We sell workshop equipment to garages and small repair shops, and they ask for a hand-worked hydraulic bench press of the 20 t class. They use it to press bearings, bushes and pulleys on and off and to straighten shafts, on benches with no power supply.

1. Pressing force of 20 t (196 kN). The user reads it to within 1 t while pumping, and the press holds it when he stops.
2. The press limits its own force to 120% of the rating at most, and takes 120% without permanent set.
3. Work up to 400 mm wide fits between the uprights. Any work height from a thin ring to 220 mm can be pressed, with at least 100 mm of ram travel.
4. One person can change over between work heights without a hoist, lifting no more than 15 kg at a time.
5. Hand effort is at most 450 N at full force. The ram advances at least 0.4 mm for each full pump stroke.
6. The ram goes back by itself when the pressure is let off.
7. With the handle down it stays within 900 mm wide, 750 mm deep and 1,100 mm high, and weighs no more than 130 kg. It is held down with M12 bench bolts.
8. Service vans carry hose, fittings and gauges rated at 70 MPa, so the pressure never exceeds that. The cylinder's port is G1/4 and the gauge's thread M20x1.5.
9. It stands in unheated, damp garages among oil and grit, and must not rust in normal use.
10. We expect to sell 2,000 a year. The aim is a works cost of 480 euros, packed.

The maker has a general metalworking shop with cutting, folding, machining, welding and painting. Castings, forgings, pressings, mouldings, springs, heat treatment, plating and hydraulic parts can be had from outside suppliers.

# The design

**Pressure, plunger and handle**

The force and the 70 MPa limit settle the cylinder first. A 50 mm bore has 1,963 mm² and needs 100 MPa for 196 kN. A 63 mm bore has 3,117 mm² and needs 62.9 MPa, which leaves room for an overload valve under 70 MPa.

The pump is squeezed from two sides: 450 N at the hand, and 0.4 mm of ram for each stroke. I take a 450 mm handle tube. The middle of its grip is 428 mm from the plunger's pin, and the lever turns about a link pin 30 mm behind that, so the ratio is (428 + 30)/30 = 15.3. A 10 mm plunger needs 62.9 × 78.5 = 4.94 kN, or 324 N at the hand. A 12 mm plunger needs 466 N, which is too much. A handle 100 mm longer brings that to 382 N, but friction takes it back to about 450 N, and the press is then some 730 mm deep, so both limits are nearly used up. An 8 mm plunger is light to work, but gives only 18.5 × (8/63)² = 0.30 mm a stroke. At 10 mm the 18.5 mm stroke gives 0.47 mm.

A two-speed pump would shorten the approach, but needs a second plunger and more valves. The cost aim rules it out. The price is about 258 strokes for the full 120 mm of travel, so the user sets the bed close to the work first.

**A frame that pulls straight**

A C-frame gives open access. For 400 mm work its throat is 200 mm, and with a spine 200 mm deep the load acts 300 mm off the spine's middle: 59 kN m, and the ram leans as the frame opens. Two uprights take the same load in tension. I use an H-frame with a front and a rear flat bar on each side, 60.3 × 15.9 mm. Each carries 49 kN. Across a 24.5 mm pin hole that is 49,000/(35.8 × 15.9) = 86 MPa.

The bed is two plates on edge, outside the legs, 130 mm high and 19 mm thick, on pins 516 mm apart. The worst case is the whole load in the very middle: 196,000 × 516/4 = 25.3 kN m, over a section modulus of 107,300 mm³, gives 236 MPa. S355 of this thickness yields at 345 MPa. Beams 100 mm high would reach 398 MPa and bend. The head beams have the same section, and their load enters over a housing 138 mm wide, so they see less.

The bed pins are worked harder than the beams. With all the bed's side play at one end, the forces of leg and beam lie 20.5 mm apart: 49 kN × 20.5 mm on a 23.8 mm pin is 757 MPa. That calls for 42CrMo4 hardened to 38 HRC, which yields at about 1,000 MPa. The pins are baked after zinc plating, because hard steel takes up hydrogen in the bath.

**Reaching every work height**

With the bed at its lowest, 253 mm lies between saddle and press plate. Three rows of holes at 80 mm give 253, 173 and 93 mm, and 120 mm of travel overlaps each step by 40 mm. Two rows 120 mm apart would have no overlap and would leave the last 13 mm unreached. In the top row the 58 mm saddle can pass through the plate's 88 mm opening, and the yoke still clears the plate by 5.5 mm at full travel.

The bed weighs 26 kg, too much for one lift. So it is moved one end at a time: plate off, one pin out, that end up or down a row, about 13 kg in the hand. Tilted, the pins stand √(516² + 80²) = 522 mm apart, 6 mm more than when level, so each pin hole in the bed is drawn out 3 mm towards its end. Spring-wire clips hold the pins.

**Cylinder and return**

The barrel drops into a welded box between the head beams, and a screwed collar under the load plate takes the thrust. The cylinder can therefore be fitted after painting and taken out for new seals. The barrel is 82.6 mm outside in heat-treated 42CrMo4. At the bore the equivalent stress is 1.73 × 62.9 × 82.6²/(82.6² − 63²) = 261 MPa, well under the 650 MPa at which it yields.

A ductile-iron piston is screwed into a 50 mm chromed rod. A ductile-iron guide centres the rod and stops the piston at the end of its travel. At the overload setting it bears 213 kN on 970 mm², 220 MPa.

For the return, a double-acting cylinder needs a second line and a changeover valve. A spring inside would have to live in the 6.5 mm between rod and bore. Two extension springs outside, from pegs on the housing to a yoke on the rod, cost little and can be changed without opening the cylinder. They pull 290 N each with the ram up and 760 N at full travel. Their hooks are bent to a 13 mm radius, since a full coil loop has a lever of 21 mm and over 60% more bending.

**Pump and valves**

The pump bolts to the right upright, with its handle to the front. One steel block on the tank floor holds the inlet and outlet balls, the release valve and the overload valve, so no pipes are needed between them. The overload ball sits on a 2 mm seat under 215 N: 215/3.14 = 68 MPa, or 213 kN at the ram. The plunger stops 0.7 mm above the copper washer under its sleeve, which leaves little dead space for air. The tank holds about 1.8 litres against 0.37 litres swept by the ram.

**Making 2,000 a year**

This volume does not pay for forging dies or casting patterns, so the frame is sawn bar and laser-cut plate in stock thicknesses, MIG-welded in jigs. Frame, bed and tank are powder coated separately, with threads and seats masked. Cylinder and pump parts are turned from bar or tube, with thread reliefs and lead-in cones for the seals. The block is milled and drilled from its six faces. The tank is two folded halves with floor, rim and lid. Only the rubber grip needs a mould, and it is a simple one.

Hose, fittings, gauge, seals, balls, clevis pins and screws are bought. The gauge reads to 30 t in 48 divisions of 0.625 t.

**Assembly**

The coated bed slides on over the legs' lower ends, and the floor ties are then bolted in below it. The cylinder is lowered into the housing, and collar, yoke, saddle and springs follow. The valve block has its seats coined with balls, is built up, and is screwed into the tank. Release valve, outlet pipe, lid, plunger and lever go on, then the pump is bolted to the upright. Last come the line, the oil, the setting of the overload valve by a test gauge and a proof test.

**Check against the brief**

1. Force: met, 196 kN at 62.9 MPa. At full travel the springs take 1.5 kN of it, so the user pumps to 63.4 MPa. Reading: 0.625 t a division; the gauge's own error is to be tested. Holding: to be tested.
2. Limit: met by calculation at 109%; each valve is set on its own press. Permanent set: met as long as the work bears over the bed's beams or the cross ties beside the plate's opening, or stands on the two steel blocks that come loose in the box; anywhere else the 12.7 mm press plate can bend, and there the target is missed, so the manual must forbid it, and the buyer has yet to be asked whether that will do. The blocks reach across both beams and may be at most 253 − 220 = 33 mm high. They are 76.2 × 31.8 mm bar, 170 mm long, in heat-treated and zinc-plated 42CrMo4. With the whole 235 kN in the middle of one block, 235,000 × 124/4 = 7.3 kN m over 12,800 mm³ gives 570 MPa of 650. The two add 6.5 kg and some cost. In the top row the yoke meets them after 120 + 5.5 − 31.8 = 93.7 mm, so the manual must limit the travel there. At 120% the pins reach 908 MPa of about 1,000, the beams 283 of 345, the guide 242 of 320 and a cross tie, with half the load in its middle, 117,600 × 104.6/4/13,550 = 227 of 355.
3. Met on the press plate: 456 mm between the uprights, 0 to 253 mm of height, 120 mm of travel. Work narrower than the plate's 88 mm opening stands on one of the blocks. On the blocks, work less than 173 − 31.8 − 120 = 21 mm high needs the top row, and there the travel misses the 100 mm: it is 93.7 mm where the saddle passes between the two blocks, and only 93 − 31.8 = 61 mm down onto a single one. A fourth row of holes in the legs, 40 mm below the top one, would leave 133 − 31.8 = 101 mm. It must be added before release, with the 15.5 mm of steel left between the holes checked for the pins' load.
4. Met: about 13 kg.
5. Effort: 324 N before friction and an estimated 380 N with it, to be tested. Advance: met, 0.47 mm.
6. To be tested. The springs' 580 N less about 60 N of moving weight leaves 520 N, against an estimated 350 to 490 N of seal drag. This is the thinnest margin in the press.
7. Met: about 770 × 630 × 978 mm and 117 kg, with 13 mm holes in the feet for the bench bolts. The two blocks bring it to 124 kg.
8. Threads: met. Pressure: to be tested. The valve is set to 68 MPa, and the 2 MPa left is only one division of the press's own gauge, so the setting needs a finer test gauge.
9. To be tested. Blackened steel needs a film of oil, which work and hands wipe off, so the press plate, cap, lever parts and all other steel on the outside that isn't painted or chromed are zinc-plated, at some extra cost. The zinc stays clear of running and sealing faces, and hardened parts are baked like the bed pins. Whether the zinc lasts under the work on the press plate is part of the test.
10. Not costed: the works cost, with packing, blocks and spring cords, must be worked out against the 480 euros before release. Stock sections, a single-speed pump and a one-way cylinder serve the aim.

I accept some weak spots. The springs have no guard, and that one can't stay: a broken spring could hit the user. Each needs a steel safety cord through its coils, held at peg and yoke and long enough for the full travel. With the ram up 120 mm of the cord is slack, so a trial must show that it doesn't jam in the coils and still keeps a broken spring off the user. The cord's thickness, its end fixings and its way past the springs' hooks are to be worked out too, and until then the press misses this need. The springs' hooks must be wound narrow as specified, because full loops would come to about 1,120 MPa by estimate, right at the point where they set. The tank has no drain plug or level mark, so oil is drawn off through the filler. The barrel has no flats and must be held in soft jaws.

The spring cords, the two blocks and the fourth row of holes are not yet in the model that follows, and all must be in before its release.

design.py (build123d, millimetres) builds the pieces and their assembly, and ends with product, the parts list, where each made piece names the folder of its shop programs. Its other words: bodies: what moves as one, the first standing still; joins: how the copies of a body hold; joints: a tree, each at 0 in the pose drawn; after: joints that move first; holds_by: the pair that keeps a setting, or hand, or load; loose: taken away before the rest moves; stops: copies that meet at the end of a range; loops: pins that close a linkage; springs: their two ends; order: each copy with the way it comes from, and how far; show: about six seconds of the product at work; stands: false if it is held, hung or bolted down; mounted: what a wall, door or bench holds; comes_out: pulls right out; bends: pressed aside as the other moves; in_place: wound, tied or threaded where it sits; carries: the load of its use; yearly: how many are made in a year; spec: the ratings, loads, sizes and flows of such a product. Part 1 of 2:

FILE: design.py
"""Hydraulic bench press, 20 t: welded H-frame, pinned bed, spring-return cylinder and hand pump."""
from math import acos, atan2, cos, degrees, hypot, radians, sin, sqrt, tan

from build123d import *


# Plate thicknesses
heavy_t, medium_t, light_t, link_t, tank_t = 19.05, 12.7, 7.94, 4.76, 3.04

# Frame
span, depth = 516, 101.6  # between the leg centres; over a front and a rear leg
leg_w, leg_t, leg_h = 60.325, 15.875, 622
pin_z, pin_pitch, pin_rows, pin_hole = 78, 80, 3, 24.5
beam_h, head_w, head_z, slope_w, slope_h = 130, 570, 529, 92, 29
tie_l, leg_tie_h, leg_tie_z = depth - 2 * leg_t, 76, 261
pad_h, mount_y, mount_zs = 32, 25, (72, 254)  # tapped pads for the pump
floor_tie_h, floor_tie_t, floor_tie_l, tie_bolt_z = 38.1, 9.525, 546, 20  # bolted inside the legs, so that the bed goes on and off from below
foot_w, foot_l, foot_hole, foot_hole_x, foot_hole_y = 38.1, 290, 13, 22, 105  # holes for M12 bench bolts
housing_w, housing_z, housing_top = 138, 513, 716
housing_h = housing_top - housing_z - heavy_t - medium_t
peg_d, peg_x, peg_l, peg_groove_r, peg_groove_depth = 11.112, 52, 64, 3, 1
frame_x = (span + leg_w) / 2

# Bed
bed_w, bed_play, bed_tie_h = 566, 1.5, 80
bed_slot = 3  # the pin holes are drawn out toward the ends, so that the bed is stepped up one end at a time
bed_tie_xs = (-182, -58, 58, 182)  # the inner two carry the plate beside its opening
bed_guide_d, bed_guide_play, bed_drop = 25.4, 1.5, 3  # round guides inside the legs, which let the bed tilt
bed_guide_x, bed_guide_z = (span - leg_w - bed_guide_d) / 2 - bed_guide_play, tie_bolt_z + (floor_tie_h + bed_guide_d) / 2 + bed_drop
bed_gap = depth + 2 * bed_play
pin_d, pin_l, pin_groove_d, pin_groove_w = 23.812, 168, 20, 2.5
pin_groove_y = bed_gap / 2 + heavy_t + 2.5
pin_play = (pin_hole - pin_d) / 2
bed_z = pin_z - 2 * pin_play
clip_wire, clip_grip = 2, 0.2
clip_root = (pin_groove_d / 2 + clip_wire / 2 - clip_grip) / cos(radians(24))
clip_half = [(pin_groove_d / 2 + 0.6, 124, 0), (37, 156, 4), (37, 84, 4), (clip_root, 84, 4), (clip_root, 36, 4), (41, 36, 4)]  # radius, angle, bend
clip_path = [*clip_half, (52, 0, 30), *[(r, -a, bend) for r, a, bend in reversed(clip_half)]]
plate_w, plate_d, plate_hole = 300, 170, 88

# Cylinder
bore_d, rod_d, stroke = 63, 50, 120  # the yoke stays clear of the plate with the bed in its top row
rod_shaft, relief_w = rod_d - 0.1, 3
barrel_d, barrel_l, barrel_z = 82.55, 282, 493
barrel_thread, barrel_thread_l, cap_thread, barrel_pitch = 76, 30, 68, 2
barrel_neck = housing_z + heavy_t - barrel_z
cap_l, cap_head, cap_groove_d, cap_groove = 50, 30, 57.3, (7.5, 13.5)
cap_recess = (40, 2)  # lets the oil spread over the piston
vent_d, vent_z = 3, 45  # lets the air out from under the piston
spanner_hole, spanner_depth, cap_spanner_r, collar_spanner_r = 6, 6, 22, 42  # for a pin spanner
piston_l, seal_d, seal_h, backup_h, seal_groove = 75, 53, 8, 1.5, (56, 66)
stud_d, stud_relief_d, stud_l, fine = 20, 17.8, 30, 1.5  # M20 x 1.5
pilot_d, pilot_l = 25, 8  # centres the piston in the rod
collar_d, collar_h, collar_floor, collar_relief = 100, 41, 13, 6
guide_flange_d, guide_flange_h, wiper_d, wiper_h = 73, 7.5, 58, 5  # the guide is also the ram's end stop, and stands on the collar
stub_d, stub_l, stem_d, stem_l, stem_groove_d, stem_groove = 42, 39, 20, 22, 17.8, (2, 9)
stud_depth, stem_depth = stud_l + 3, stem_l + 2
hub_d, hub_h, hub_neck, hub_hole, arm_x, arm_hole = 58, 30, 8.7, 6, 121, 10
saddle_d, saddle_h, saddle_z, saddle_screw_z, saddle_screw_angle = 58, 23, 431.5, 5.5, 20
spring_x, spring_d, spring_wire, hook_r, hook_l = 107, 48, 5.5, 13, 32  # short hooks leave room for the coils that the preload needs
cap_z = barrel_z + barrel_l - cap_l
collar_z = housing_z - collar_h
rod_l = cap_z - piston_l - saddle_z
guide_l = cap_z - piston_l - stroke - collar_z - collar_floor
arm_z = saddle_z + stub_l - hub_h / 2
peg_z = housing_top - medium_t + peg_d / 2
spring_z = arm_z + (arm_hole - spring_wire) / 2 - 0.9  # the curved hook bears on the hole's two edges
spring_l = peg_z + peg_d / 2 - peg_groove_depth + spring_wire / 2 - spring_z

# Oil line: the cap's port G1/4 (ISO 1179) sealed on copper, the tee 1/4-18 NPTF (taper in taper), nuts M14 x 1.5 on 60 degree cones, gauge M20 x 1.5
# The bought fittings' taper threads are drawn parallel, and the hose ends' cones flat
port_d, port_pitch, port_depth, line_d = 13.157, 1.337, 13, 6
taper_d, taper_pitch, port_in = 13.716, 1.411, 10
hose_thread, hose_d, hose_end_l, elbow_l = 14, 17.5, 57, 20
nipple_l, tee_d, tee_l, tee_branch = 12, 22, 45, 24
gauge_d, gauge_z, gauge_thread, gauge_sweep, gauge_ticks = 100, 927, 20, 270, 48
tee_z = barrel_z + barrel_l + nipple_l + tee_l / 2

# Tank
tank_w, tank_d, tank_z, tank_top, tank_bend = 148, 150, 87, 240, 4
gasket_t, gasket_squeeze, rim_w = 6, 2, 8  # sponge, shut in between rim, walls and lid
mount_h, mount_z = 206, 60
filler_at, filler_thread = (53, 0), 16
access_thread = 18  # a flush plug over the overload valve's screw
tank_x = frame_x + light_t + tank_w / 2
lid_z = tank_top - light_t
shell_h, rim_z = tank_top - tank_z, lid_z - gasket_t + gasket_squeeze - link_t
wall_hole, bulkhead_hole, washer_t = 18, 21.5, 1.5
weld_inset, lid_inset = tank_t + 0.1, tank_t + 0.5  # floor, rim and lid lie inside the walls

# Valve block, measured from the tank's middle and the block's underside
block_left, block_right, block_front, block_back, block_h = -44, 25, tank_t - tank_d / 2, 51, 51
block_z = tank_z + light_t
block_screws = [(x, y) for x in (-35, 16) for y in (-45, 30)]
gallery_d, gallery_z, gallery_l = 8, 25, 89.3
pump_x, pump_y, relief_x, relief_y = -22, 0, 2, -25
sleeve_socket, relief_socket = 18, 13  # depths of the M20 threads
sleeve_floor, foot_washer_d, foot_washer_bore, foot_washer_t = block_h - sleeve_socket - 2 * fine, 17.5, 6.2, 2  # the sleeve's foot seals on copper, just over the outlet
check_ball, check_room, check_seat, check_spring_d, check_wire, check_lift = 8, 10, 5, 7.5, 0.5, 2.5
check_spring_l, inlet_spring_l = 21.5, 10
suction_z, strainer_thread, plug_thread, plug_l, plug_pocket = 8, 10, 12, 12, 2
relief_ball, relief_room, relief_seat, relief_depth = 4, 5, 2, 19.5
relief_spring_d, relief_wire, relief_spring_l, carrier_nose, carrier_disc = 13, 2.2, 24, 4.8, 2.5
relief_cap_foot, relief_cap_bore, relief_cap_h, relief_cap_af, relief_spill_z, relief_screw_l = 11, 25, 32, 23.812, 8, 16
release_ball, release_room, release_seat, release_depth, release_thread, release_stem, release_lift = 6, 7, 2.5, 30, 12, 10, 1.5
release_thread_end, spill_d, spill_depth, cup_depth = 20, 4, 27.8, 1
gland_thread, gland_l, gland_head, gland_af = 16, 12, 5, 23.812

# Outlet pipe: it seals on copper in the block, and leaves the tank through a gland that is clamped where the pipe puts it
pipe_d, pipe_af, pipe_socket, pipe_nose_d, pipe_nose_l, pipe_neck = 15, 19.05, 13, 11.2, 3.5, 34
pipe_head, pipe_stub, pipe_cone = 8, 15, 3.5
pipe_groove_d, pipe_groove, pipe_end = 12.1, (19, 21.5), washer_t - pipe_socket - 2 * fine
bulkhead_l, bulkhead_af = 16, 31.75
pipe_l = pipe_neck + pipe_head + pipe_stub
hose_y = block_back + pipe_l + elbow_l

# Pump and lever. The plunger reaches down to the valves and drives the air out before it
plunger_d, plunger_stem, plunger_tip_l, plunger_head_d, plunger_head_h, plunger_pin_z = 10, 14, 48, 18, 28, 19
plunger_shank, plunger_groove_d, plunger_groove = plunger_d - 0.03, 7.1, (4, 8)  # the groove is measured from the tip
plunger_gap = 0.7  # the flat tip stops this far over the copper washer
sleeve_af, sleeve_nose_d, sleeve_nose_l, sleeve_hex_z, sleeve_bore_l, sleeve_vent = 31.75, 17, 4.5, 6, 90, 4
nut_d, nut_h, nut_hole, nut_hole_depth, nut_hole_r = 36, 22, 4, 5, 14
socket_w, socket_front, socket_nose, socket_nose_d, socket_bore, socket_bore_l = 31.75, 72, 24, 30, 21, 48
fork_w, fork_front, fork_r, crank, tail_l, socket_screw_y = 18.5, 15, 6.5, 30, 20, -60
link_l, link_w, link_gap, pivot_d = 27, 17, 0.25, 8
lug_y, lug_l, lug_h, lug_pin_z, swing = 28, 30, 22.225, 13, 40
post_y, post_af, post_in, post_thread_l, post_depth = 41, 19.05, 13, 24, 18  # ties the lug to the block, and is set level with the sleeve's shoulder
handle_d, handle_wall, handle_l = 20.637, 3.175, 450
grip_d, grip_l, grip_end, grip_ribs = 26, 100, 4, 16
knob_d, knob_l, knob_gap, stem_out = 26, 12, 1, 2.5
release_groove_d, release_groove = 7.1, (-1.5, 1)
sleeve_z, sleeve_top = block_z + block_h, tank_top + nut_h
sleeve_foot, sleeve_body, sleeve_h = block_h - sleeve_floor - foot_washer_t, lid_z - sleeve_z, sleeve_top - sleeve_z
sleeve_thread_z, sleeve_vent_z = sleeve_body + 4, sleeve_h - sleeve_bore_l + sleeve_vent
sleeve_foot_thread_z = sleeve_hex_z - relief_w  # the thread runs on above the block, so that the foot can crush its washer
sleeve_lead, sleeve_lead_z = 1.2, sleeve_h - sleeve_bore_l - 0.4  # the seal's lead-in, ground into the cone between the two bores
plunger_l = sleeve_h + sleeve_foot - plunger_gap

# The lever at rest, from the triangle of its three pins, and the tail that stops it on the lug
rise = nut_h + plunger_pin_z - lug_pin_z
rest = degrees(atan2(rise, lug_y) - acos((crank**2 + lug_y**2 + rise**2 - link_l**2) / (2 * crank * hypot(lug_y, rise))))
link_lean = degrees(atan2(crank * cos(radians(rest)) - lug_y, rise - crank * sin(radians(rest))))
raised = radians(rest + swing)
link_up = sqrt(link_l**2 - (crank * cos(raised) - lug_y) ** 2)
tail_h = (lug_pin_z + link_up - lug_h - tail_l * sin(raised)) / cos(raised)
pump_stroke = link_up + crank * sin(raised) - rise


def seated(ball, room, seat):
    """How far a ball's centre stands before the end of its drilled room when it lies on the seat."""
    return sqrt(ball**2 - seat**2) / 2 - (room - seat) / 2 * tan(radians(20))


ball_reach = sqrt(check_ball**2 - (check_spring_d - 2 * check_wire) ** 2) / 2
check_reach, inlet_reach = check_spring_l + ball_reach, inlet_spring_l + ball_reach
inlet_ball_z = sleeve_floor - inlet_reach
outlet_ball_x = block_right + washer_t - plug_l + plug_pocket - check_reach
inlet_depth = block_h - inlet_ball_z + seated(check_ball, check_room, check_seat)
outlet_depth = block_right - outlet_ball_x + seated(check_ball, check_room, check_seat)
relief_ball_z = block_h - relief_depth + seated(relief_ball, relief_room, relief_seat)
relief_spring_z = relief_ball_z + sqrt(relief_ball**2 - relief_seat**2) / 2 + carrier_nose + carrier_disc
relief_screw_z = relief_spring_z + relief_spring_l + carrier_disc + carrier_nose + relief_screw_l
release_ball_depth = release_depth - seated(release_ball, release_room, release_seat)
release_tip = release_ball_depth - sqrt(release_ball**2 - release_seat**2) / 2
release_collar = gland_l - washer_t - tank_t + release_lift
knob_out = tank_t + washer_t + gland_head + knob_gap + knob_l


# Features that many pieces share
def turned(z, *steps, mode=Mode.ADD):
    """A stepped round about z: it starts at z, and each step is (diameter, z of its end)."""
    for d, end in steps:
        with Locations((0, 0, (z + end) / 2)):
            Cylinder(d / 2, abs(end - z), mode=mode)
        z = end


def bored(z, *steps):
    turned(z, *steps, mode=Mode.SUBTRACT)


def hexagon(af, z0, z1, mode=Mode.ADD):
    add(Pos(0, 0, z0) * Solid.extrude(Face(Wire.make_polygon([Vector(af / sqrt(3), 0).rotate(Axis.Z, 60 * i) for i in range(6)])), (0, 0, z1 - z0)), mode=mode)


def drilled(at, along, *steps):
    """A stepped hole. A step is (diameter, depth, the drill's point), with a point of 140 degrees if none is given."""
    for d, deep, point in [(*step, 140)[:3] for step in steps]:
        with Locations(Plane(at, z_dir=along)):
            Cylinder(d / 2, deep, align=ON_BASE, mode=Mode.SUBTRACT)
        if point < 180:
            with Locations(Plane(at, z_dir=along).offset(deep)):
                Cone(d / 2, 0, d / 2 / tan(radians(point / 2)), align=ON_BASE, mode=Mode.SUBTRACT)


def tapped(d, pitch, deep, point=140):
    """The two steps of a blind tapped hole."""
    return (d, deep, 180), (round(d - pitch + 0.01, 1), deep + 2 * pitch, point)


def lead_in(d, z, way, length, angle=20):
    """The cone that leads a seal from the mouth at z into a bore d."""
    with Locations(Plane((0, 0, z), z_dir=way)):
        Cone(d / 2 + length * tan(radians(angle)), d / 2, length, align=ON_BASE, mode=Mode.SUBTRACT)


def rims(part, *places):
    """The circular edges about z at each (diameter, z)."""
    circles = part.edges().filter_by(GeomType.CIRCLE)
    return [e for e in circles for d, z in places if abs(2 * e.radius - d) < 1e-3 and (e.arc_center - Vector(0, 0, z)).length < 1e-3]


def tank_plan(inset):
    """The tank from above: width, depth and corner radius."""
    return tank_w - 2 * inset, tank_d - 2 * inset, max(tank_bend + tank_t - inset, 2)


def make_ring(outside, inside, height):
    with BuildPart() as ring:
        turned(0, (outside, height))
        bored(0, (inside, height))
    return ring.part


ON_BASE = (Align.CENTER, Align.CENTER, Align.MIN)
UP, DOWN, LEFT, RIGHT, FRONT, BACK = (0, 0, 1), (0, 0, -1), (-1, 0, 0), (1, 0, 0), (0, -1, 0), (0, 1, 0)


# Frame
def make_leg():
    with BuildPart() as leg:
        Box(leg_w, leg_t, leg_h, align=ON_BASE)
        with Locations(*[Location((0, 0, pin_z + i * pin_pitch), (90, 0, 0)) for i in range(pin_rows)]):
            Hole(pin_hole / 2)
        with Locations(Location((0, 0, tie_bolt_z), (90, 0, 0))):
            Hole(8 / 2)  # M8 for the floor tie
    return leg.part


def make_head_beam():
    with BuildPart() as beam:
        with BuildSketch():
            half = [(head_w / 2, 0), (head_w / 2, beam_h - slope_h), (head_w / 2 - slope_w, beam_h)]
            Polygon(*half, *[(-x, y) for x, y in reversed(half)], align=None)
        extrude(amount=heavy_t)
    return beam.part


def make_leg_tie():
    with BuildPart() as tie:
        Box(medium_t, tie_l, leg_tie_h, align=ON_BASE)
    return tie.part


def make_pump_pad():
    with BuildPart() as pad:
        Box(medium_t, tie_l, pad_h)
        with Locations(*[Location((0, y, 0), (0, 90, 0)) for y in (-mount_y, mount_y)]):
            Hole(8 / 2)  # M8
    return pad.part


def make_floor_tie():
    with BuildPart() as tie:
        Box(floor_tie_l, floor_tie_t, floor_tie_h)
        with Locations(*[Location((x, 0, 0), (90, 0, 0)) for x in (-span / 2, span / 2)]):
            Hole(10 / 2)
    return tie.part


def make_foot():
    with BuildPart() as foot:
        with BuildSketch(Plane.XZ):
            Rectangle(foot_w, link_t, align=Align.MIN)
            Rectangle(link_t, foot_w, align=Align.MIN)
        extrude(amount=foot_l / 2, both=True)
        with Locations((foot_hole_x, -foot_hole_y), (foot_hole_x, foot_hole_y)):
            Hole(foot_hole / 2)
    return foot.part


def make_load_plate():
    with BuildPart() as plate:
        Box(housing_w, depth, heavy_t, align=ON_BASE)
        Hole((barrel_thread + 0.8) / 2)
    return plate.part


def make_housing_face():
    with BuildPart() as face:
        Box(housing_w, housing_h, light_t, align=ON_BASE)
    return face.part


def make_housing_side():
    with BuildPart() as side:
        Box(housing_h, depth - 2 * light_t, heavy_t, align=ON_BASE)
    return side.part


def make_top_plate():
    with BuildPart() as plate:
        with BuildSketch():
            Rectangle(housing_w, depth)
            Circle((barrel_d + 2) / 2, mode=Mode.SUBTRACT)
            with PolarLocations(housing_w / 2, 2):
                Rectangle(housing_w - 2 * peg_x, peg_d + 0.4, mode=Mode.SUBTRACT)  # the pegs lie in these notches
        extrude(amount=medium_t)
    return plate.part


def make_spring_peg():
    with BuildPart() as peg:
        turned(0, (peg_d, peg_l))
        chamfer(rims(peg, (peg_d, peg_l)), 1)
        with Locations((0, 0, spring_x - peg_x)):
            Torus(peg_d / 2 - peg_groove_depth + peg_groove_r, peg_groove_r, mode=Mode.SUBTRACT)  # seat of the hook
    return peg.part


# Bed
def make_bed_beam():
    with BuildPart() as beam:
        with BuildSketch():
            RectangleRounded(bed_w, beam_h, 2)
            with GridLocations(span + bed_slot, 0, 2, 1):
                SlotCenterToCenter(bed_slot, pin_hole, mode=Mode.SUBTRACT)
        extrude(amount=heavy_t)
    return beam.part


def make_bed_tie():
    with BuildPart() as tie:
        Box(bed_tie_h, bed_gap, medium_t, align=ON_BASE)
    return tie.part


def make_bed_guide():
    with BuildPart() as guide:
        Cylinder(bed_guide_d / 2, bed_gap)
    return guide.part


def make_bed_pin():
    near, far = pin_groove_y - pin_groove_w / 2, pin_groove_y + pin_groove_w / 2
    with BuildPart() as pin:
        turned(-pin_l / 2, (pin_d, -far), (pin_groove_d, -near), (pin_d, near), (pin_groove_d, far), (pin_d, pin_l / 2))
        chamfer(rims(pin, (pin_d, -pin_l / 2), (pin_d, pin_l / 2)), 2)
    return pin.part


def clip_line():
    with BuildLine() as line:
        FilletPolyline(*[Vector(r, 0).rotate(Axis.Z, a) for r, a, _ in clip_path], radius=[bend for _, _, bend in clip_path[1:-1]])
    return line.wire()


def make_pin_clip():
    path = clip_line()
    with BuildPart() as clip:
        with BuildSketch(Plane(path @ 0, z_dir=path % 0)):
            Circle(clip_wire / 2)
        sweep(path=path)
    return clip.part


def make_press_plate():
    with BuildPart() as plate:
        with BuildSketch():
            RectangleRounded(plate_w, plate_d, 2)
            Circle(plate_hole / 2, mode=Mode.SUBTRACT)
        extrude(amount=medium_t)
    return plate.part


# Cylinder
def make_barrel():
    seat = barrel_l - cap_head
    with BuildPart() as barrel:
        turned(0, (barrel_thread, barrel_neck), (barrel_d, barrel_l))
        bored(0, (bore_d, seat), (cap_thread + 0.5, seat + collar_relief), (cap_thread, barrel_l))
        chamfer(rims(barrel, (barrel_thread, 0)), 1.5)
        chamfer(rims(barrel, (barrel_d, barrel_l), (bore_d, 0)), 1)
        lead_in(bore_d, seat, DOWN, 2.5)
        drilled((barrel_d / 2, 0, vent_z), LEFT, (vent_d, 12))
    return barrel.part


def make_cap():
    spigot = bore_d - 0.08
    with BuildPart() as cap:
        turned(0, (spigot, cap_groove[0]), (cap_groove_d, cap_groove[1]), (spigot, cap_l - cap_head), (cap_thread, cap_l))
        chamfer(rims(cap, (spigot, 0), (cap_thread, cap_l)), 1.3)
        bored(0, cap_recess, (line_d, cap_l))
        drilled((0, 0, cap_l), DOWN, *tapped(port_d, port_pitch, port_depth))
        for x in (-cap_spanner_r, cap_spanner_r):
            drilled((x, 0, cap_l), DOWN, (spanner_hole, spanner_depth, 118))
    return cap.part


def make_piston():
    land, pilot = bore_d - 0.08, pilot_d - 0.03
    with BuildPart() as piston:
        turned(-stud_l, (stud_d, -pilot_l - relief_w), (stud_relief_d, -pilot_l), (pilot, 0), (land, seal_groove[0]), (seal_d, seal_groove[1]), (land, piston_l))
        chamfer(rims(piston, (stud_d, -stud_l), (land, piston_l)), 1)
        chamfer(rims(piston, (pilot, -pilot_l), (land, 0)), 0.5)
        for x in (-cap_spanner_r, cap_spanner_r):
            drilled((x, 0, piston_l), DOWN, (spanner_hole, spanner_depth, 118))
    return piston.part


def make_rod():
    shaft, stub = rod_shaft, stub_d - 0.3
    with BuildPart() as rod:
        turned(0, (stub, stub_l), (shaft, rod_l))
        chamfer(rims(rod, (stub, 0), (shaft, stub_l), (shaft, rod_l)), 1)
        drilled((0, 0, 0), UP, (stem_d, stem_depth))
        drilled((0, 0, rod_l), DOWN, (pilot_d, pilot_l + 1, 180), *tapped(stud_d, fine, stud_depth))
        chamfer(rims(rod, (pilot_d, rod_l)), 0.6)
        drilled((0, -stub_d / 2, saddle_screw_z), BACK, (5, 14))  # M5
    return rod.part

def make_guide():
    sleeve = bore_d - 0.06
    with BuildPart() as guide:
        turned(0, (guide_flange_d, guide_flange_h), (sleeve, guide_l))
        bored(0, (rod_d, guide_l))
        chamfer(rims(guide, (sleeve, guide_l), (rod_d, guide_l), (rod_d, 0)), 0.5)
    return guide.part


def make_collar():
    with BuildPart() as collar:
        turned(0, (collar_d, collar_h))
        bored(0, (rod_d + 2, collar_floor - wiper_h), (wiper_d, collar_floor), (barrel_thread + 0.5, collar_floor + collar_relief), (barrel_thread, collar_h))
        chamfer(rims(collar, (collar_d, 0), (collar_d, collar_h)), 1)
        for y in (-collar_spanner_r, collar_spanner_r):
            drilled((0, y, 0), UP, (spanner_hole, spanner_depth, 118))
    return collar.part


def make_yoke_hub():
    with BuildPart() as hub:
        turned(-hub_h - hub_neck, (rod_d, -hub_h), (hub_d, 0))
        bored(0, (stub_d, -hub_h - hub_neck))
        chamfer(rims(hub, (stub_d, 0), (hub_d, -hub_h)), 0.6)
        drilled((0, -rod_d / 2, saddle_screw_z - stub_l), BACK, (hub_hole, 7))  # the saddle screw keys the hub here
    return hub.part


def make_yoke_arm():
    with BuildPart() as arm:
        with BuildSketch():
            with Locations((hub_d / 2, 0)):
                Rectangle(arm_x - hub_d / 2, hub_h, align=(Align.MIN, Align.CENTER))
            with Locations((spring_x, 0)):
                Circle(arm_hole / 2, mode=Mode.SUBTRACT)
        extrude(amount=light_t)
    return arm.part

def make_saddle():
    stem = stem_d - 0.3
    with BuildPart() as saddle:
        turned(-saddle_h, (saddle_d, 0), (stem, stem_groove[0]), (stem_groove_d, stem_groove[1]), (stem, stem_l))
        chamfer(rims(saddle, (saddle_d, -saddle_h), (saddle_d, 0), (stem, stem_l)), 1)
    return saddle.part


def make_return_spring():
    # The coils are drawn as a tube, and the hooks as far as the middle of their wire
    side = hook_r + 0.1
    with BuildLine(Plane.XZ) as hook:
        FilletPolyline((0, hook_l + spring_wire / 2), (side, 1.4 * hook_r), (side, 0), (-side, 0), (-side, 1.2 * hook_r), radius=hook_r)
    with BuildPart() as spring:
        with BuildSketch(Plane(hook.wire() @ 0, z_dir=hook.wire() % 0)):
            Circle(spring_wire / 2)
        sweep(path=hook.wire())
        mirror(about=Plane.XY.offset(spring_l / 2))
        turned(hook_l, (spring_d, spring_l - hook_l))
        bored(hook_l + spring_wire, (spring_d - 2 * spring_wire, spring_l - hook_l - spring_wire))
        Box(2 * spring_d, 2 * spring_d, spring_l, align=ON_BASE, mode=Mode.INTERSECT)
    return spring.part


# Tank
def make_mounting_plate():
    with BuildPart() as plate:
        with BuildSketch():
            with Locations((mount_h / 2, 0)):
                RectangleRounded(mount_h, depth, 3)
            with Locations(*[(z - mount_z, y) for z in mount_zs for y in (-mount_y, mount_y)]):
                Circle(10 / 2, mode=Mode.SUBTRACT)
        extrude(amount=light_t)
    return plate.part


def make_tank_half(hole=wall_hole):
    with BuildPart() as half:
        with BuildSketch():
            RectangleRounded(*tank_plan(0))
            RectangleRounded(*tank_plan(tank_t), mode=Mode.SUBTRACT)
        extrude(amount=shell_h)
        split(bisect_by=Plane.XZ)
        drilled((0, -tank_d / 2, light_t + gallery_z), BACK, (hole, tank_t, 180))  # for a gland
    return half.part


def make_tank_back():
    return make_tank_half(bulkhead_hole)


def make_tank_rim():
    with BuildPart() as rim:
        with BuildSketch():
            RectangleRounded(*tank_plan(weld_inset))
            RectangleRounded(*tank_plan(tank_t + rim_w), mode=Mode.SUBTRACT)
        extrude(amount=link_t)
    return rim.part


def make_tank_floor():
    with BuildPart() as floor:
        with BuildSketch():
            RectangleRounded(*tank_plan(weld_inset))
            with Locations(*block_screws):
                Circle(9 / 2, mode=Mode.SUBTRACT)
        extrude(amount=light_t)
    return floor.part


def make_lid():
    with BuildPart() as lid:
        with BuildSketch():
            RectangleRounded(*tank_plan(lid_inset))
            with Locations((pump_x, pump_y)):
                Circle((stud_d + 1) / 2, mode=Mode.SUBTRACT)
            with Locations((pump_x, pump_y + post_y)):
                Circle(9 / 2, mode=Mode.SUBTRACT)
            with Locations((relief_x, relief_y)):
                Circle(access_thread / 2, mode=Mode.SUBTRACT)  # M18 x 1.5
            with Locations(filler_at):
                Circle(filler_thread / 2, mode=Mode.SUBTRACT)  # M16 x 1.5
        extrude(amount=light_t)
    return lid.part


def make_lid_gasket():
    with BuildPart() as gasket:
        with BuildSketch():
            RectangleRounded(*tank_plan(lid_inset))
            RectangleRounded(*tank_plan(tank_t + rim_w), mode=Mode.SUBTRACT)
        extrude(amount=gasket_t)
    return gasket.part


def make_lug():
    with BuildPart() as lug:
        with Locations((0, (lug_l - link_w) / 2, 0)):
            Box(socket_w, lug_l, lug_h, align=ON_BASE)
        with Locations(Location((0, 0, lug_pin_z), (0, 90, 0))):
            Hole(pivot_d / 2)
        with Locations((0, post_y - lug_y, 0)):
            Hole(9 / 2)  # for the screw into the post
    return lug.part


def make_post():
    with BuildPart() as post:
        turned(-post_in, (plug_thread, post_thread_l - post_in))
        hexagon(post_af, post_thread_l - post_in, sleeve_body)
        chamfer(rims(post, (plug_thread, -post_in)), 1)
        drilled((0, 0, sleeve_body), DOWN, *tapped(8, 1.25, post_depth))
    return post.part


# Valves. Each hole of the block: where it starts, its way, its thread (diameter, pitch, depth, drill point), its drills
block_holes = {
    "sleeve seat": ([(pump_x, pump_y, block_h)], DOWN, (stud_d, fine, sleeve_socket, 180), []),
    "inlet valve": ([(pump_x, pump_y, block_h)], DOWN, None, [(check_room, inlet_depth), (check_seat, block_h - suction_z - 1)]),
    "post": ([(pump_x, pump_y + post_y, block_h)], DOWN, (plug_thread, fine, post_in + 3), []),
    "overload valve": ([(relief_x, relief_y, block_h)], DOWN, (stud_d, fine, relief_socket, 180), [(relief_room, relief_depth), (relief_seat, block_h - gallery_z - 2)]),
    "suction": ([(block_left, pump_y, suction_z)], RIGHT, (strainer_thread, 1, 10), [(line_d, pump_x - block_left + 3)]),
    "outlet valve": ([(block_right, pump_y, gallery_z)], LEFT, (plug_thread, fine, plug_l + 2), [(check_room, outlet_depth), (check_seat, block_right - pump_x - 3)]),
    "spill to the tank": ([(block_right, block_front + spill_depth, gallery_z)], LEFT, None, [(spill_d, block_right - 1)]),
    "outlet and gallery": ([(0, block_back, gallery_z)], FRONT, (hose_thread, fine, pipe_socket, 180), [(gallery_d, gallery_l)]),
    "gland seat": ([(0, block_front, gallery_z)], BACK, (gland_thread, fine, 9, 180), []),
    "release valve": ([(0, block_front, gallery_z)], BACK, (release_thread, fine, release_thread_end + 2), [(release_room, release_depth), (release_seat, release_depth + 3.5)]),
    "floor screws": ([(x, y, 0) for x, y in block_screws], UP, (8, 1.25, 13), []),
}


def make_valve_block():
    with BuildPart() as block:
        with Locations((block_left, block_front, 0)):
            Box(block_right - block_left, block_back - block_front, block_h, align=Align.MIN)
        for points, along, thread, drills in block_holes.values():
            for at in points:
                drilled(at, along, *(tapped(*thread) if thread else ()), *drills)
    return block.part


def make_sleeve():
    with BuildPart() as sleeve:
        turned(-sleeve_foot, (sleeve_nose_d, sleeve_nose_l - sleeve_foot), (stud_d, sleeve_hex_z))
        hexagon(sleeve_af, sleeve_hex_z, sleeve_body)
        turned(sleeve_body, (stud_d, sleeve_h))
        chamfer(rims(sleeve, (stud_d, sleeve_nose_l - sleeve_foot), (stud_d, sleeve_h)), 1)
        bored(-sleeve_foot, (plunger_d, sleeve_h))
        drilled((0, 0, sleeve_h), DOWN, (plunger_stem, sleeve_bore_l - 1, 180), (plunger_stem - 0.5, sleeve_bore_l))
        lead_in(plunger_d, sleeve_lead_z, DOWN, sleeve_lead)
        drilled((0, -sleeve_af / 2, sleeve_vent_z), BACK, (sleeve_vent, sleeve_af / 2))  # opens the room over the seal to the tank
    return sleeve.part


def make_pump_nut():
    with BuildPart() as nut:
        turned(0, (nut_d, nut_h))
        bored(0, (stud_d, nut_h))
        chamfer(rims(nut, (nut_d, nut_h)), 1)
        for x in (-nut_hole_r, nut_hole_r):
            drilled((x, 0, nut_h), DOWN, (nut_hole, nut_hole_depth, 118))  # for a pin spanner
    return nut.part


def make_plunger():
    shank, stem, tip = plunger_shank, plunger_stem - 0.15, -plunger_l
    with BuildPart() as plunger:
        turned(tip, (shank, tip + plunger_groove[0]), (plunger_groove_d, tip + plunger_groove[1]),
               (shank, tip + plunger_tip_l), (stem, 0), (plunger_head_d, plunger_head_h))
        chamfer(rims(plunger, (shank, tip), (stem, tip + plunger_tip_l), (plunger_head_d, plunger_head_h)), 0.6)
        with Locations(Location((0, 0, plunger_pin_z), (0, 90, 0))):
            Hole(pivot_d / 2)
    return plunger.part


def make_socket():
    half, nose = socket_w / 2, socket_nose - socket_front
    with BuildPart() as socket:
        with BuildSketch(Plane.YZ):
            Polygon((nose, -half), (crank, -half), (crank + tail_l, -tail_h), (crank + tail_l, half), (nose, half), align=None)
            with Locations((0, 0), (crank, 0)):
                Circle(pivot_d / 2, mode=Mode.SUBTRACT)
        extrude(amount=half, both=True)
        with BuildSketch(Plane.XZ.offset(-nose)):
            Circle(socket_nose_d / 2)
        extrude(amount=socket_nose)
        with BuildSketch():
            with Locations((0, -fork_front)):
                RectangleRounded(fork_w, socket_front + crank, fork_r, align=(Align.CENTER, Align.MIN))
        extrude(amount=half, both=True, mode=Mode.SUBTRACT)
        drilled((0, -socket_front, 0), BACK, (socket_bore, socket_bore_l))
        drilled((0, socket_screw_y, -half), UP, (5, 10))  # M5 for the handle's set screw
    return socket.part


def make_link():
    with BuildPart() as link:
        with BuildSketch():
            SlotCenterToCenter(link_l, link_w)
            with GridLocations(link_l, 0, 2, 1):
                Circle(pivot_d / 2, mode=Mode.SUBTRACT)
        extrude(amount=link_t)
    return link.part


def make_handle():
    return make_ring(handle_d, handle_d - 2 * handle_wall, handle_l)


def make_grip():
    with BuildPart() as grip:
        turned(grip_end - grip_l, (grip_d, grip_end))
        fillet(rims(grip, (grip_d, grip_end)), 2)
        with BuildSketch(Plane.XY.offset(grip_end)):
            with PolarLocations(grip_d / 2 + 0.8, grip_ribs):
                Circle(1.6)
        extrude(amount=-grip_l, mode=Mode.SUBTRACT)
        bored(grip_end - grip_l, (handle_d - 1, 0))  # stretched over the handle
    return grip.part


def make_release_screw():
    stem, end = release_stem - 0.06, -knob_out - stem_out
    with BuildPart() as screw:
        turned(end, (stem, release_groove[0]), (release_groove_d, release_groove[1]), (stem, release_collar), (release_thread, release_thread_end), (release_ball, release_tip))
        chamfer(rims(screw, (stem, end), (release_thread, release_thread_end)), 1)
        drilled((0, 0, release_tip), DOWN, (release_seat, cup_depth))  # cups the ball
    return screw.part


def make_gland(thread_d=gland_thread, length=gland_l, af=gland_af, bore=release_stem):
    with BuildPart() as gland:
        hexagon(af, 0, gland_head)
        turned(-length, (thread_d, 0))
        bored(-length, (bore, gland_head))
        chamfer(rims(gland, (thread_d, -length)), 1)
        lead_in(bore, -length, UP, 2)
        lead_in(bore, gland_head, DOWN, 2)
    return gland.part


def make_bulkhead_gland():
    return make_gland(stud_d, bulkhead_l, bulkhead_af, pipe_d)


def make_outlet_pipe():
    shank = pipe_d - 0.1
    with BuildPart() as pipe:
        turned(pipe_end, (pipe_nose_d, pipe_end + pipe_nose_l), (hose_thread, 2 * relief_w), (shank, pipe_groove[0]), (pipe_groove_d, pipe_groove[1]), (shank, pipe_neck))
        hexagon(pipe_af, pipe_neck, pipe_neck + pipe_head)
        turned(pipe_neck + pipe_head, (hose_thread, pipe_l))
        chamfer(rims(pipe, (hose_thread, pipe_end + pipe_nose_l), (hose_thread, pipe_l)), 0.9)
        bored(pipe_end, (line_d, pipe_l))
        lead_in(line_d, pipe_l, DOWN, pipe_cone, 30)  # seat of the elbow's cone
    return pipe.part


def make_knob():
    with BuildPart() as knob:
        turned(0, (knob_d, knob_l))  # knurled, but drawn smooth
        bored(0, (release_stem, knob_l))
        chamfer(rims(knob, (knob_d, knob_l)), 1.5)
        drilled((0, -knob_d / 2, knob_l / 2), BACK, (5, 11))  # M5
    return knob.part


def make_overload_cap():
    with BuildPart() as cap:
        turned(-relief_cap_foot, (stud_d, -relief_w), (stud_relief_d, 0))
        hexagon(relief_cap_af, 0, relief_cap_h)
        bored(-relief_cap_foot, (relief_spring_d + 1, relief_cap_bore), (6, relief_cap_h))  # M6 for the adjusting screw
        chamfer(rims(cap, (stud_d, -relief_cap_foot)), 1)
        drilled((0, -relief_cap_af / 2, relief_spill_z), BACK, (spill_d, relief_cap_af / 2))
    return cap.part


def make_ball_carrier():
    with BuildPart() as carrier:
        turned(-carrier_nose - carrier_disc, (3.8, -carrier_disc), (relief_spring_d, 0), (8, 6))
        chamfer(rims(carrier, (8, 6)), 0.8)
        drilled((0, 0, -carrier_nose - carrier_disc), UP, (relief_seat, cup_depth))  # cups the ball
    return carrier.part


def make_overload_spring():
    return make_ring(relief_spring_d, relief_spring_d - 2 * relief_wire, relief_spring_l)


def make_check_spring(length=check_spring_l):
    return make_ring(check_spring_d, check_spring_d - 2 * check_wire, length)


def make_inlet_spring():
    return make_check_spring(inlet_spring_l)


# Bought parts
def make_ball(d):
    with BuildPart() as ball:
        Sphere(d / 2)
    return ball.part


def make_o_ring(inside, cord):
    with BuildPart() as ring:
        Torus((inside + cord) / 2, cord / 2)
    return ring.part


def make_backup_ring(outside, inside, height):
    with BuildPart() as ring:
        add(make_ring(outside, inside, height))
        Box(outside, 0.3, 2 * height, align=(Align.MIN, Align.CENTER, Align.CENTER), mode=Mode.SUBTRACT)
    return ring.part


def make_piston_seal():
    heel, wall = seal_d / 2, (bore_d - seal_d) / 2
    with BuildPart() as seal:
        with BuildSketch(Plane.XZ):
            with Locations((heel, 0)):
                Polygon((0, 0), (wall - 0.1, 0), (wall - 0.1, seal_h - 2), (wall + 0.5, seal_h), (wall - 1, seal_h), (wall / 2, seal_h / 2), (1, seal_h), (-0.4, seal_h), align=None)
        revolve(axis=Axis.Z)
    return seal.part


def make_wiper():
    with BuildPart() as wiper:
        add(make_ring(wiper_d, rod_d + 1, wiper_h - 0.3))
        add(make_ring(rod_d + 2, rod_d - 0.5, 1))
    return wiper.part


def make_bolt(d, length, af, head):
    with BuildPart() as bolt:
        turned(-length, (d, 0))
        hexagon(af, 0, head)
    return bolt.part


def make_valve_plug():
    with BuildPart() as plug:
        add(make_bolt(plug_thread, plug_l, 17, 6))
        bored(-plug_l, (check_ball, plug_pocket - plug_l))
    return plug.part


def make_button_screw():
    with BuildPart() as screw:
        turned(-20, (8, 0), (14, 4.4))
        chamfer(rims(screw, (14, 4.4)), 3.5)
        hexagon(5, 1.8, 4.4, Mode.SUBTRACT)
    return screw.part


def make_cap_screw(d, length, head_d, key):
    with BuildPart() as screw:
        turned(-length, (d, 0), (head_d, d))
        hexagon(key, d / 2, d, Mode.SUBTRACT)
    return screw.part


def make_set_screw(length, d=5, key=2.5):
    with BuildPart() as screw:
        turned(-length, (d, 0))
        chamfer(rims(screw, (d, -length)), 0.6)
        hexagon(key, -0.8 * key, 0, Mode.SUBTRACT)
    return screw.part


def make_nut(d, af, height):
    with BuildPart() as nut:
        hexagon(af, 0, height)
        Hole(d / 2)
    return nut.part


def make_pivot_pin(grip):
    with BuildPart() as pin:
        turned(-3, (13, 0), (pivot_d - 0.06, grip), (6, grip + 0.75), (pivot_d - 0.06, grip + 3))
        chamfer(rims(pin, (13, -3), (pivot_d - 0.06, grip + 3)), 0.6)
    return pin.part


def make_e_clip():
    with BuildPart() as clip:
        with BuildSketch():
            Circle(6)
            Circle(3, mode=Mode.SUBTRACT)
            Rectangle(6, 5.3, align=(Align.MIN, Align.CENTER), mode=Mode.SUBTRACT)
        extrude(amount=0.7)
    return clip.part


def make_strainer():
    with BuildPart() as strainer:
        turned(-8, (strainer_thread, 0), (12, 18))
        hexagon(13, 0, 4)
        bored(-8, (line_d, 18))  # the mesh is left out
    return strainer.part


def make_breather():
    with BuildPart() as plug:
        turned(-9, (filler_thread, 0), (23, 7), (18, 11))
        chamfer(rims(plug, (18, 11)), 2)
        with PolarLocations(12.2, 12):
            Cylinder(1.5, 7, align=ON_BASE, mode=Mode.SUBTRACT)
        bored(-9, (10, 5), (2, 11))
    return plug.part


def make_nipple():
    with BuildPart() as nipple:
        turned(-port_in, (port_d, washer_t), (taper_d, nipple_l + port_in))
        hexagon(19, washer_t, 7)
        Hole(line_d / 2)
    return nipple.part


def make_tee():
    with BuildPart() as tee:
        turned(-tee_l / 2, (tee_d, tee_l / 2))
        Box(14, tee_d + 2, 30)
        Cylinder(tee_d / 2 - 0.5, tee_branch, rotation=(0, 90, 0), align=ON_BASE)
        bored(-tee_l / 2, (taper_d, port_in + 1 - tee_l / 2), (line_d + 1, tee_l / 2 - port_in - 1), (taper_d, tee_l / 2))
        drilled((tee_branch, 0, 0), LEFT, (taper_d, port_in + 1, 180), (line_d, tee_branch, 180))
    return tee.part


def make_hose_adapter():
    with BuildPart() as adapter:
        turned(-port_in, (taper_d, 7), (hose_thread, 26))
        hexagon(19, 1, 7)
        Hole(line_d / 2)
    return adapter.part


def make_gauge_adapter():
    with BuildPart() as adapter:
        turned(-port_in, (taper_d, 0), (18, 5))
        hexagon(24, 5, 30)
        bored(-port_in, (line_d, 15), (gauge_thread, 30))
    return adapter.part


def make_elbow():
    with BuildPart() as elbow:
        Box(22, 22, 22)
        with Locations(Plane.XZ):
            Cylinder(hose_thread / 2, 26, align=ON_BASE)
        turned(-11, (12, -13))
        hexagon(19, -elbow_l - port_in, -13)  # the swivel nut
        bored(-elbow_l - port_in, (hose_thread, 1 - elbow_l))
        with Locations((0, 0, 1 - pipe_cone - elbow_l)):
            Cone(*[line_d / 2 + z * tan(radians(30)) for z in (1, pipe_cone + 1)], pipe_cone, align=ON_BASE)
        bored(-elbow_l - port_in, (line_d, line_d / 2))
        drilled((0, 0, 0), FRONT, (line_d - 0.5, 26, 180))
    return elbow.part


def make_hose_end():
    with BuildPart() as end:
        hexagon(19, 0, 17)
        turned(17, (14, 23), (19.5, hose_end_l))
        chamfer(rims(end, (19.5, 23)), 1.5)
        bored(0, (hose_thread, 10), (line_d, 27), (hose_d, hose_end_l))
    return end.part


def make_hose():
    start, finish = Vector(tee_branch + 16 + hose_end_l, 0, tee_z), Vector(tank_x, hose_y, block_z + gallery_z + 16 + hose_end_l)
    with BuildLine() as path:
        Line(start - (30, 0, 0), start)
        Spline(start, (185, 5, 791), (284, 20, 739), (361, 40, 658), (412, 74, 537), (410, 105, 400), (386, 124, 305), (373, 128, 245), finish,
               tangents=(RIGHT, DOWN), tangent_scalars=(1, 1))
        Line(finish, finish - (0, 0, 30))
    with BuildPart() as hose:
        with BuildSketch(Plane(start - (30, 0, 0), z_dir=RIGHT)):
            Circle(hose_d / 2)
            Circle(line_d / 2, mode=Mode.SUBTRACT)
        sweep(path=path.wire())
    return hose.part


def make_gauge_case():
    """The dial faces +z and the stem points to -y; the movement inside is left out."""
    stem = gauge_z - tee_z - tee_l / 2 - 17
    with BuildPart() as case:
        turned(-20, (gauge_d - 2, 20))
        with Locations((0, -gauge_d / 2 - 4, 0)):
            Box(20, 14, 20)
        with Locations(Plane.XZ.offset(gauge_d / 2)):
            Cylinder(gauge_thread / 2, stem - gauge_d / 2, align=ON_BASE)
        drilled((0, -stem, 0), BACK, (3, 20))
        bored(12, (gauge_d - 6, 20))
        turned(12, (3, 18))
    return case.part


def make_gauge_dial():
    with BuildPart() as dial:
        with BuildSketch():
            Circle(gauge_d / 2 - 3)
            Circle(3, mode=Mode.SUBTRACT)
        extrude(amount=1)
        with BuildSketch(Plane.XY.offset(1)):
            for count, length, width in ((gauge_ticks, 4, 0.6), (6, 8, 1.1)):
                with PolarLocations(42, count + 1, 90 - gauge_sweep / 2, gauge_sweep, endpoint=True):
                    Rectangle(length, width, align=(Align.MAX, Align.CENTER))
        extrude(amount=-0.6, mode=Mode.SUBTRACT)
    return dial.part


def make_gauge_bezel():
    with BuildPart() as bezel:
        turned(-8, (gauge_d + 1, 4))
        fillet(rims(bezel, (gauge_d + 1, 4)), 2)
        bored(-8, (gauge_d - 2, 2), (gauge_d - 11, 4))
    return bezel.part


def make_gauge_window():
    with BuildPart() as window:
        turned(0, (gauge_d - 2, 2))
    return window.part

def make_gauge_pointer():
    with BuildPart() as pointer:
        with BuildSketch():
            Polygon((39, -0.4), (39, 0.4), (-5, 1.3), (-17, 5), (-17, -5), (-5, -1.3), align=None)
            Circle(4)
            Circle(1.55, mode=Mode.SUBTRACT)
        extrude(amount=1)
    return pointer.part


def facing(at, way, turn=0):
    """A place whose z axis points along way, turned about it."""
    across = {UP: RIGHT, DOWN: RIGHT, FRONT: RIGHT, BACK: RIGHT, LEFT: UP, RIGHT: UP}[way]
    return Plane(at, x_dir=across, z_dir=way).location * Rot(0, 0, turn)


sides = (-1, 1)
clips = ((-1, -1, 38), (1, -1, -50), (-1, 1, 55), (1, 1, 125))  # left or right, front or rear, and the way that the large lobe points
gallery = block_z + gallery_z
pump_at, post_at = (tank_x + pump_x, pump_y), (tank_x + pump_x, pump_y + post_y)
plunger_pin_at = (*pump_at, sleeve_top + plunger_pin_z)
lug_pin_at = (pump_at[0], pump_y + lug_y, tank_top + lug_pin_z)
link_pin_at = (pump_at[0], pump_y + crank * cos(radians(rest)), plunger_pin_at[2] - crank * sin(radians(rest)))
link_grip, plunger_grip = socket_w + 2 * (link_t + 2 * link_gap), socket_w + 2 * link_gap
pivots = ((lug_pin_at, link_grip), (link_pin_at, link_grip), (plunger_pin_at, plunger_grip))

if __name__ == "__main__":
    ram = Location((0, 0, saddle_z), (0, 0, saddle_screw_angle))
    block = Location((tank_x, 0, block_z))
    lever = Location(plunger_pin_at, (-rest, 0, 0))
    links = Location(lug_pin_at, (-link_lean, 0, 0))

    release = facing((tank_x, block_front, gallery), BACK)
    outlet = facing((tank_x, block_back, gallery), BACK)
    overload = block * Location((relief_x, relief_y, 0))
    knob = facing((tank_x, block_front - knob_out + knob_l, gallery), FRONT)
    gauge = facing((0, 0, gauge_z), FRONT)
    tie_seats = [facing((i * span / 2, j * (tie_l / 2 - floor_tie_t), tie_bolt_z), (0, -j, 0)) for j in sides for i in sides]
    wall_z = housing_z + heavy_t + housing_h / 2
    handle_y = socket_bore_l - socket_front
    leg, clip, pin, spring = make_leg(), make_pin_clip(), make_bed_pin(), make_return_spring()
    carrier, hose_end, link_pin = make_ball_carrier(), make_hose_end(), make_pivot_pin(link_grip)
    assembly = Compound(children=[
        *[Location((i * span / 2, j * (depth - leg_t) / 2, 0)) * leg for i in sides for j in sides],  # Leg
        *[facing((0, y, head_z), FRONT) * make_head_beam() for y in (-depth / 2, depth / 2 + heavy_t)],  # Head beam
        *[Location((i * (span - leg_w + medium_t) / 2, 0, leg_tie_z)) * make_leg_tie() for i in sides],  # Leg tie
        *[Location((frame_x - medium_t / 2, 0, z)) * make_pump_pad() for z in mount_zs],  # Pump pad
        *[Location((0, j * (tie_l - floor_tie_t) / 2, tie_bolt_z)) * make_floor_tie() for j in sides],  # Floor tie
        *[seat * make_ring(16, 8.4, 1.6) for seat in tie_seats],  # Tie washer
        *[seat * Location((0, 0, 1.6)) * make_bolt(8, 25, 13, 5.3) for seat in tie_seats],  # Tie bolt
        *[Rot(0, 0, a) * Location((frame_x, 0, 0)) * make_foot() for a in (180, 0)],  # Foot
        Location((0, 0, housing_z)) * make_load_plate(),  # Load plate-1
        *[facing((0, y, wall_z), FRONT) * make_housing_face() for y in (light_t - depth / 2, depth / 2)],  # Housing face
        *[facing((x, 0, wall_z), RIGHT) * make_housing_side() for x in (-housing_w / 2, housing_w / 2 - heavy_t)],  # Housing side
        Location((0, 0, housing_top - medium_t)) * make_top_plate(),  # Top plate-1
        *[facing((i * peg_x, 0, peg_z), (i, 0, 0)) * make_spring_peg() for i in sides],  # Spring peg
        *[facing((0, y, bed_z), FRONT) * make_bed_beam() for y in (-bed_gap / 2, bed_gap / 2 + heavy_t)],  # Bed beam
        *[facing((x - medium_t / 2, 0, bed_z + (beam_h - bed_tie_h) / 2), RIGHT) * make_bed_tie() for x in bed_tie_xs],  # Bed tie
        *[facing((i * bed_guide_x, 0, bed_guide_z), FRONT) * make_bed_guide() for i in sides],  # Bed guide
        *[facing((i * span / 2, 0, pin_z - pin_play), FRONT) * pin for i in sides],  # Bed pin
        *[facing((i * span / 2, j * pin_groove_y, pin_z - pin_play), FRONT, a) * clip for i, j, a in clips],  # Pin clip
        Location((0, 0, bed_z + beam_h / 2)) * make_press_plate(),  # Press plate-1
        Location((0, 0, barrel_z)) * make_barrel(),  # Barrel-1
        Location((0, 0, cap_z)) * make_cap(),  # Cap-1
        Location((0, 0, cap_z + cap_groove[1] - backup_h - 2.1)) * make_o_ring(57, 3.5),  # Cap O-ring-1
        Location((0, 0, cap_z + cap_groove[1] - backup_h)) * make_backup_ring(bore_d, cap_groove_d, backup_h),  # Cap backup ring-1
        Location((0, 0, cap_z - piston_l)) * make_piston(),  # Piston-1
        Location((0, 0, cap_z - piston_l + seal_groove[0])) * make_backup_ring(bore_d, seal_d, backup_h),  # Piston backup ring-1
        Location((0, 0, cap_z - piston_l + seal_groove[0] + backup_h)) * make_piston_seal(),  # Piston seal-1
        ram * make_rod(),  # Rod-1
        Location((0, 0, collar_z + collar_floor)) * make_guide(),  # Guide-1
        Location((0, 0, collar_z + collar_floor - wiper_h)) * make_wiper(),  # Wiper-1
        Location((0, 0, collar_z)) * make_collar(),  # Collar-1
        ram * Location((0, 0, stub_l)) * make_yoke_hub(),  # Yoke hub-1
        *[Rot(0, 0, a) * facing((0, light_t / 2, arm_z), FRONT) * make_yoke_arm() for a in (180, 0)],  # Yoke arm
        ram * make_saddle(),  # Saddle-1
        ram * facing((0, -stem_groove_d / 2 - 16, saddle_screw_z), FRONT) * make_set_screw(16),  # Saddle screw-1
        *[facing((i * spring_x, 0, spring_z), UP, 78) * spring for i in sides],  # Return spring
        facing((frame_x, 0, mount_z), RIGHT) * make_mounting_plate(),  # Mounting plate-1
        *[facing((frame_x + light_t, y, z), RIGHT) * make_ring(16, 8.4, 1.6) for z in mount_zs for y in (-mount_y, mount_y)],  # Mount washer
        *[facing((frame_x + light_t + 1.6, y, z), RIGHT, 90) * make_bolt(8, 20, 13, 5.3) for z in mount_zs for y in (-mount_y, mount_y)],  # Mount bolt
        Location((tank_x, 0, tank_z)) * make_tank_half(),  # Tank half-1
        Location((tank_x, 0, tank_z), (0, 0, 180)) * make_tank_back(),  # Tank back-1
        Location((tank_x, 0, rim_z)) * make_tank_rim(),  # Tank rim-1
        Location((tank_x, 0, tank_z)) * make_tank_floor(),  # Tank floor-1
        Location((tank_x, 0, rim_z + link_t - gasket_squeeze / 2)) * make_lid_gasket(),  # Lid gasket-1
        Location((tank_x, 0, lid_z)) * make_lid(),  # Lid-1
        Location((*lug_pin_at[:2], tank_top)) * make_lug(),  # Lug-1
        Location((tank_x + filler_at[0], filler_at[1], tank_top)) * make_breather(),  # Breather plug-1
        Location((tank_x + relief_x, relief_y, tank_top)) * make_set_screw(8, access_thread, 8),  # Access plug-1
        block * make_valve_block(),  # Valve block-1
        Location((*post_at, sleeve_z)) * make_post(),  # Post-1
        Location((*post_at, sleeve_z)) * make_nut(plug_thread, 18, 6),  # Post nut-1
        Location((*post_at, tank_top + lug_h)) * make_cap_screw(8, 45, 13, 6),  # Lug screw-1
        *[facing((tank_x + x, y, tank_z), DOWN) * make_ring(14, 8.2, washer_t) for x, y in block_screws],  # Floor washer
        *[facing((tank_x + x, y, tank_z - washer_t), DOWN) * make_button_screw() for x, y in block_screws],  # Floor screw
        block * facing((block_left, pump_y, suction_z), LEFT, 90) * make_strainer(),  # Strainer-1
        *[block * Location(at) * make_ball(check_ball) for at in ((pump_x, pump_y, inlet_ball_z), (outlet_ball_x, pump_y, gallery_z))],  # Check ball
        block * facing((pump_x, pump_y, sleeve_floor), DOWN) * make_inlet_spring(),  # Inlet spring-1
        block * facing((outlet_ball_x + check_reach, pump_y, gallery_z), LEFT) * make_check_spring(),  # Check spring-1
        block * facing((block_right, pump_y, gallery_z), RIGHT) * make_ring(17, 12.2, washer_t),  # Plug washer-1
        block * facing((block_right + washer_t, pump_y, gallery_z), RIGHT) * make_valve_plug(),  # Valve plug-1
        overload * Location((0, 0, relief_ball_z)) * make_ball(relief_ball),  # Overload ball-1
        overload * Location((0, 0, relief_spring_z)) * carrier,  # Ball carrier-1
        overload * Location((0, 0, relief_spring_z)) * make_overload_spring(),  # Overload spring-1
        overload * facing((0, 0, relief_spring_z + relief_spring_l), DOWN) * carrier,  # Ball carrier-2
        overload * Location((0, 0, block_h)) * make_overload_cap(),  # Overload cap-1
        overload * Location((0, 0, relief_screw_z)) * make_set_screw(relief_screw_l, 6, 3),  # Overload screw-1
        overload * Location((0, 0, block_h + relief_cap_h)) * make_nut(6, 10, 3),  # Overload nut-1
        release * Location((0, 0, release_ball_depth)) * make_ball(release_ball),  # Release ball-1
        release * make_release_screw(),  # Release screw-1
        release * Location((0, 0, sum(release_groove) / 2)) * make_o_ring(7, 1.8),  # Release O-ring-1
        facing((tank_x, -tank_d / 2, gallery), FRONT) * make_ring(24, 16.2, washer_t),  # Gland washer-1
        facing((tank_x, -tank_d / 2 - washer_t, gallery), FRONT) * make_gland(),  # Gland-1
        knob * make_knob(),  # Knob-1
        knob * facing((0, -release_stem / 2 + 0.03 - 8, knob_l / 2), FRONT) * make_set_screw(8),  # Knob screw-1
        Location((*pump_at, block_z + sleeve_floor)) * make_ring(foot_washer_d, foot_washer_bore, foot_washer_t),  # Sleeve washer-1
        Location((*pump_at, sleeve_z)) * make_sleeve(),  # Sleeve-1
        Location((*pump_at, tank_top)) * make_pump_nut(),  # Pump nut-1
        Location((*pump_at, sleeve_top)) * make_plunger(),  # Plunger-1
        Location((*pump_at, sleeve_top - plunger_l + plunger_groove[1] - 2.5)) * make_o_ring(7, 1.8),  # Plunger O-ring-1
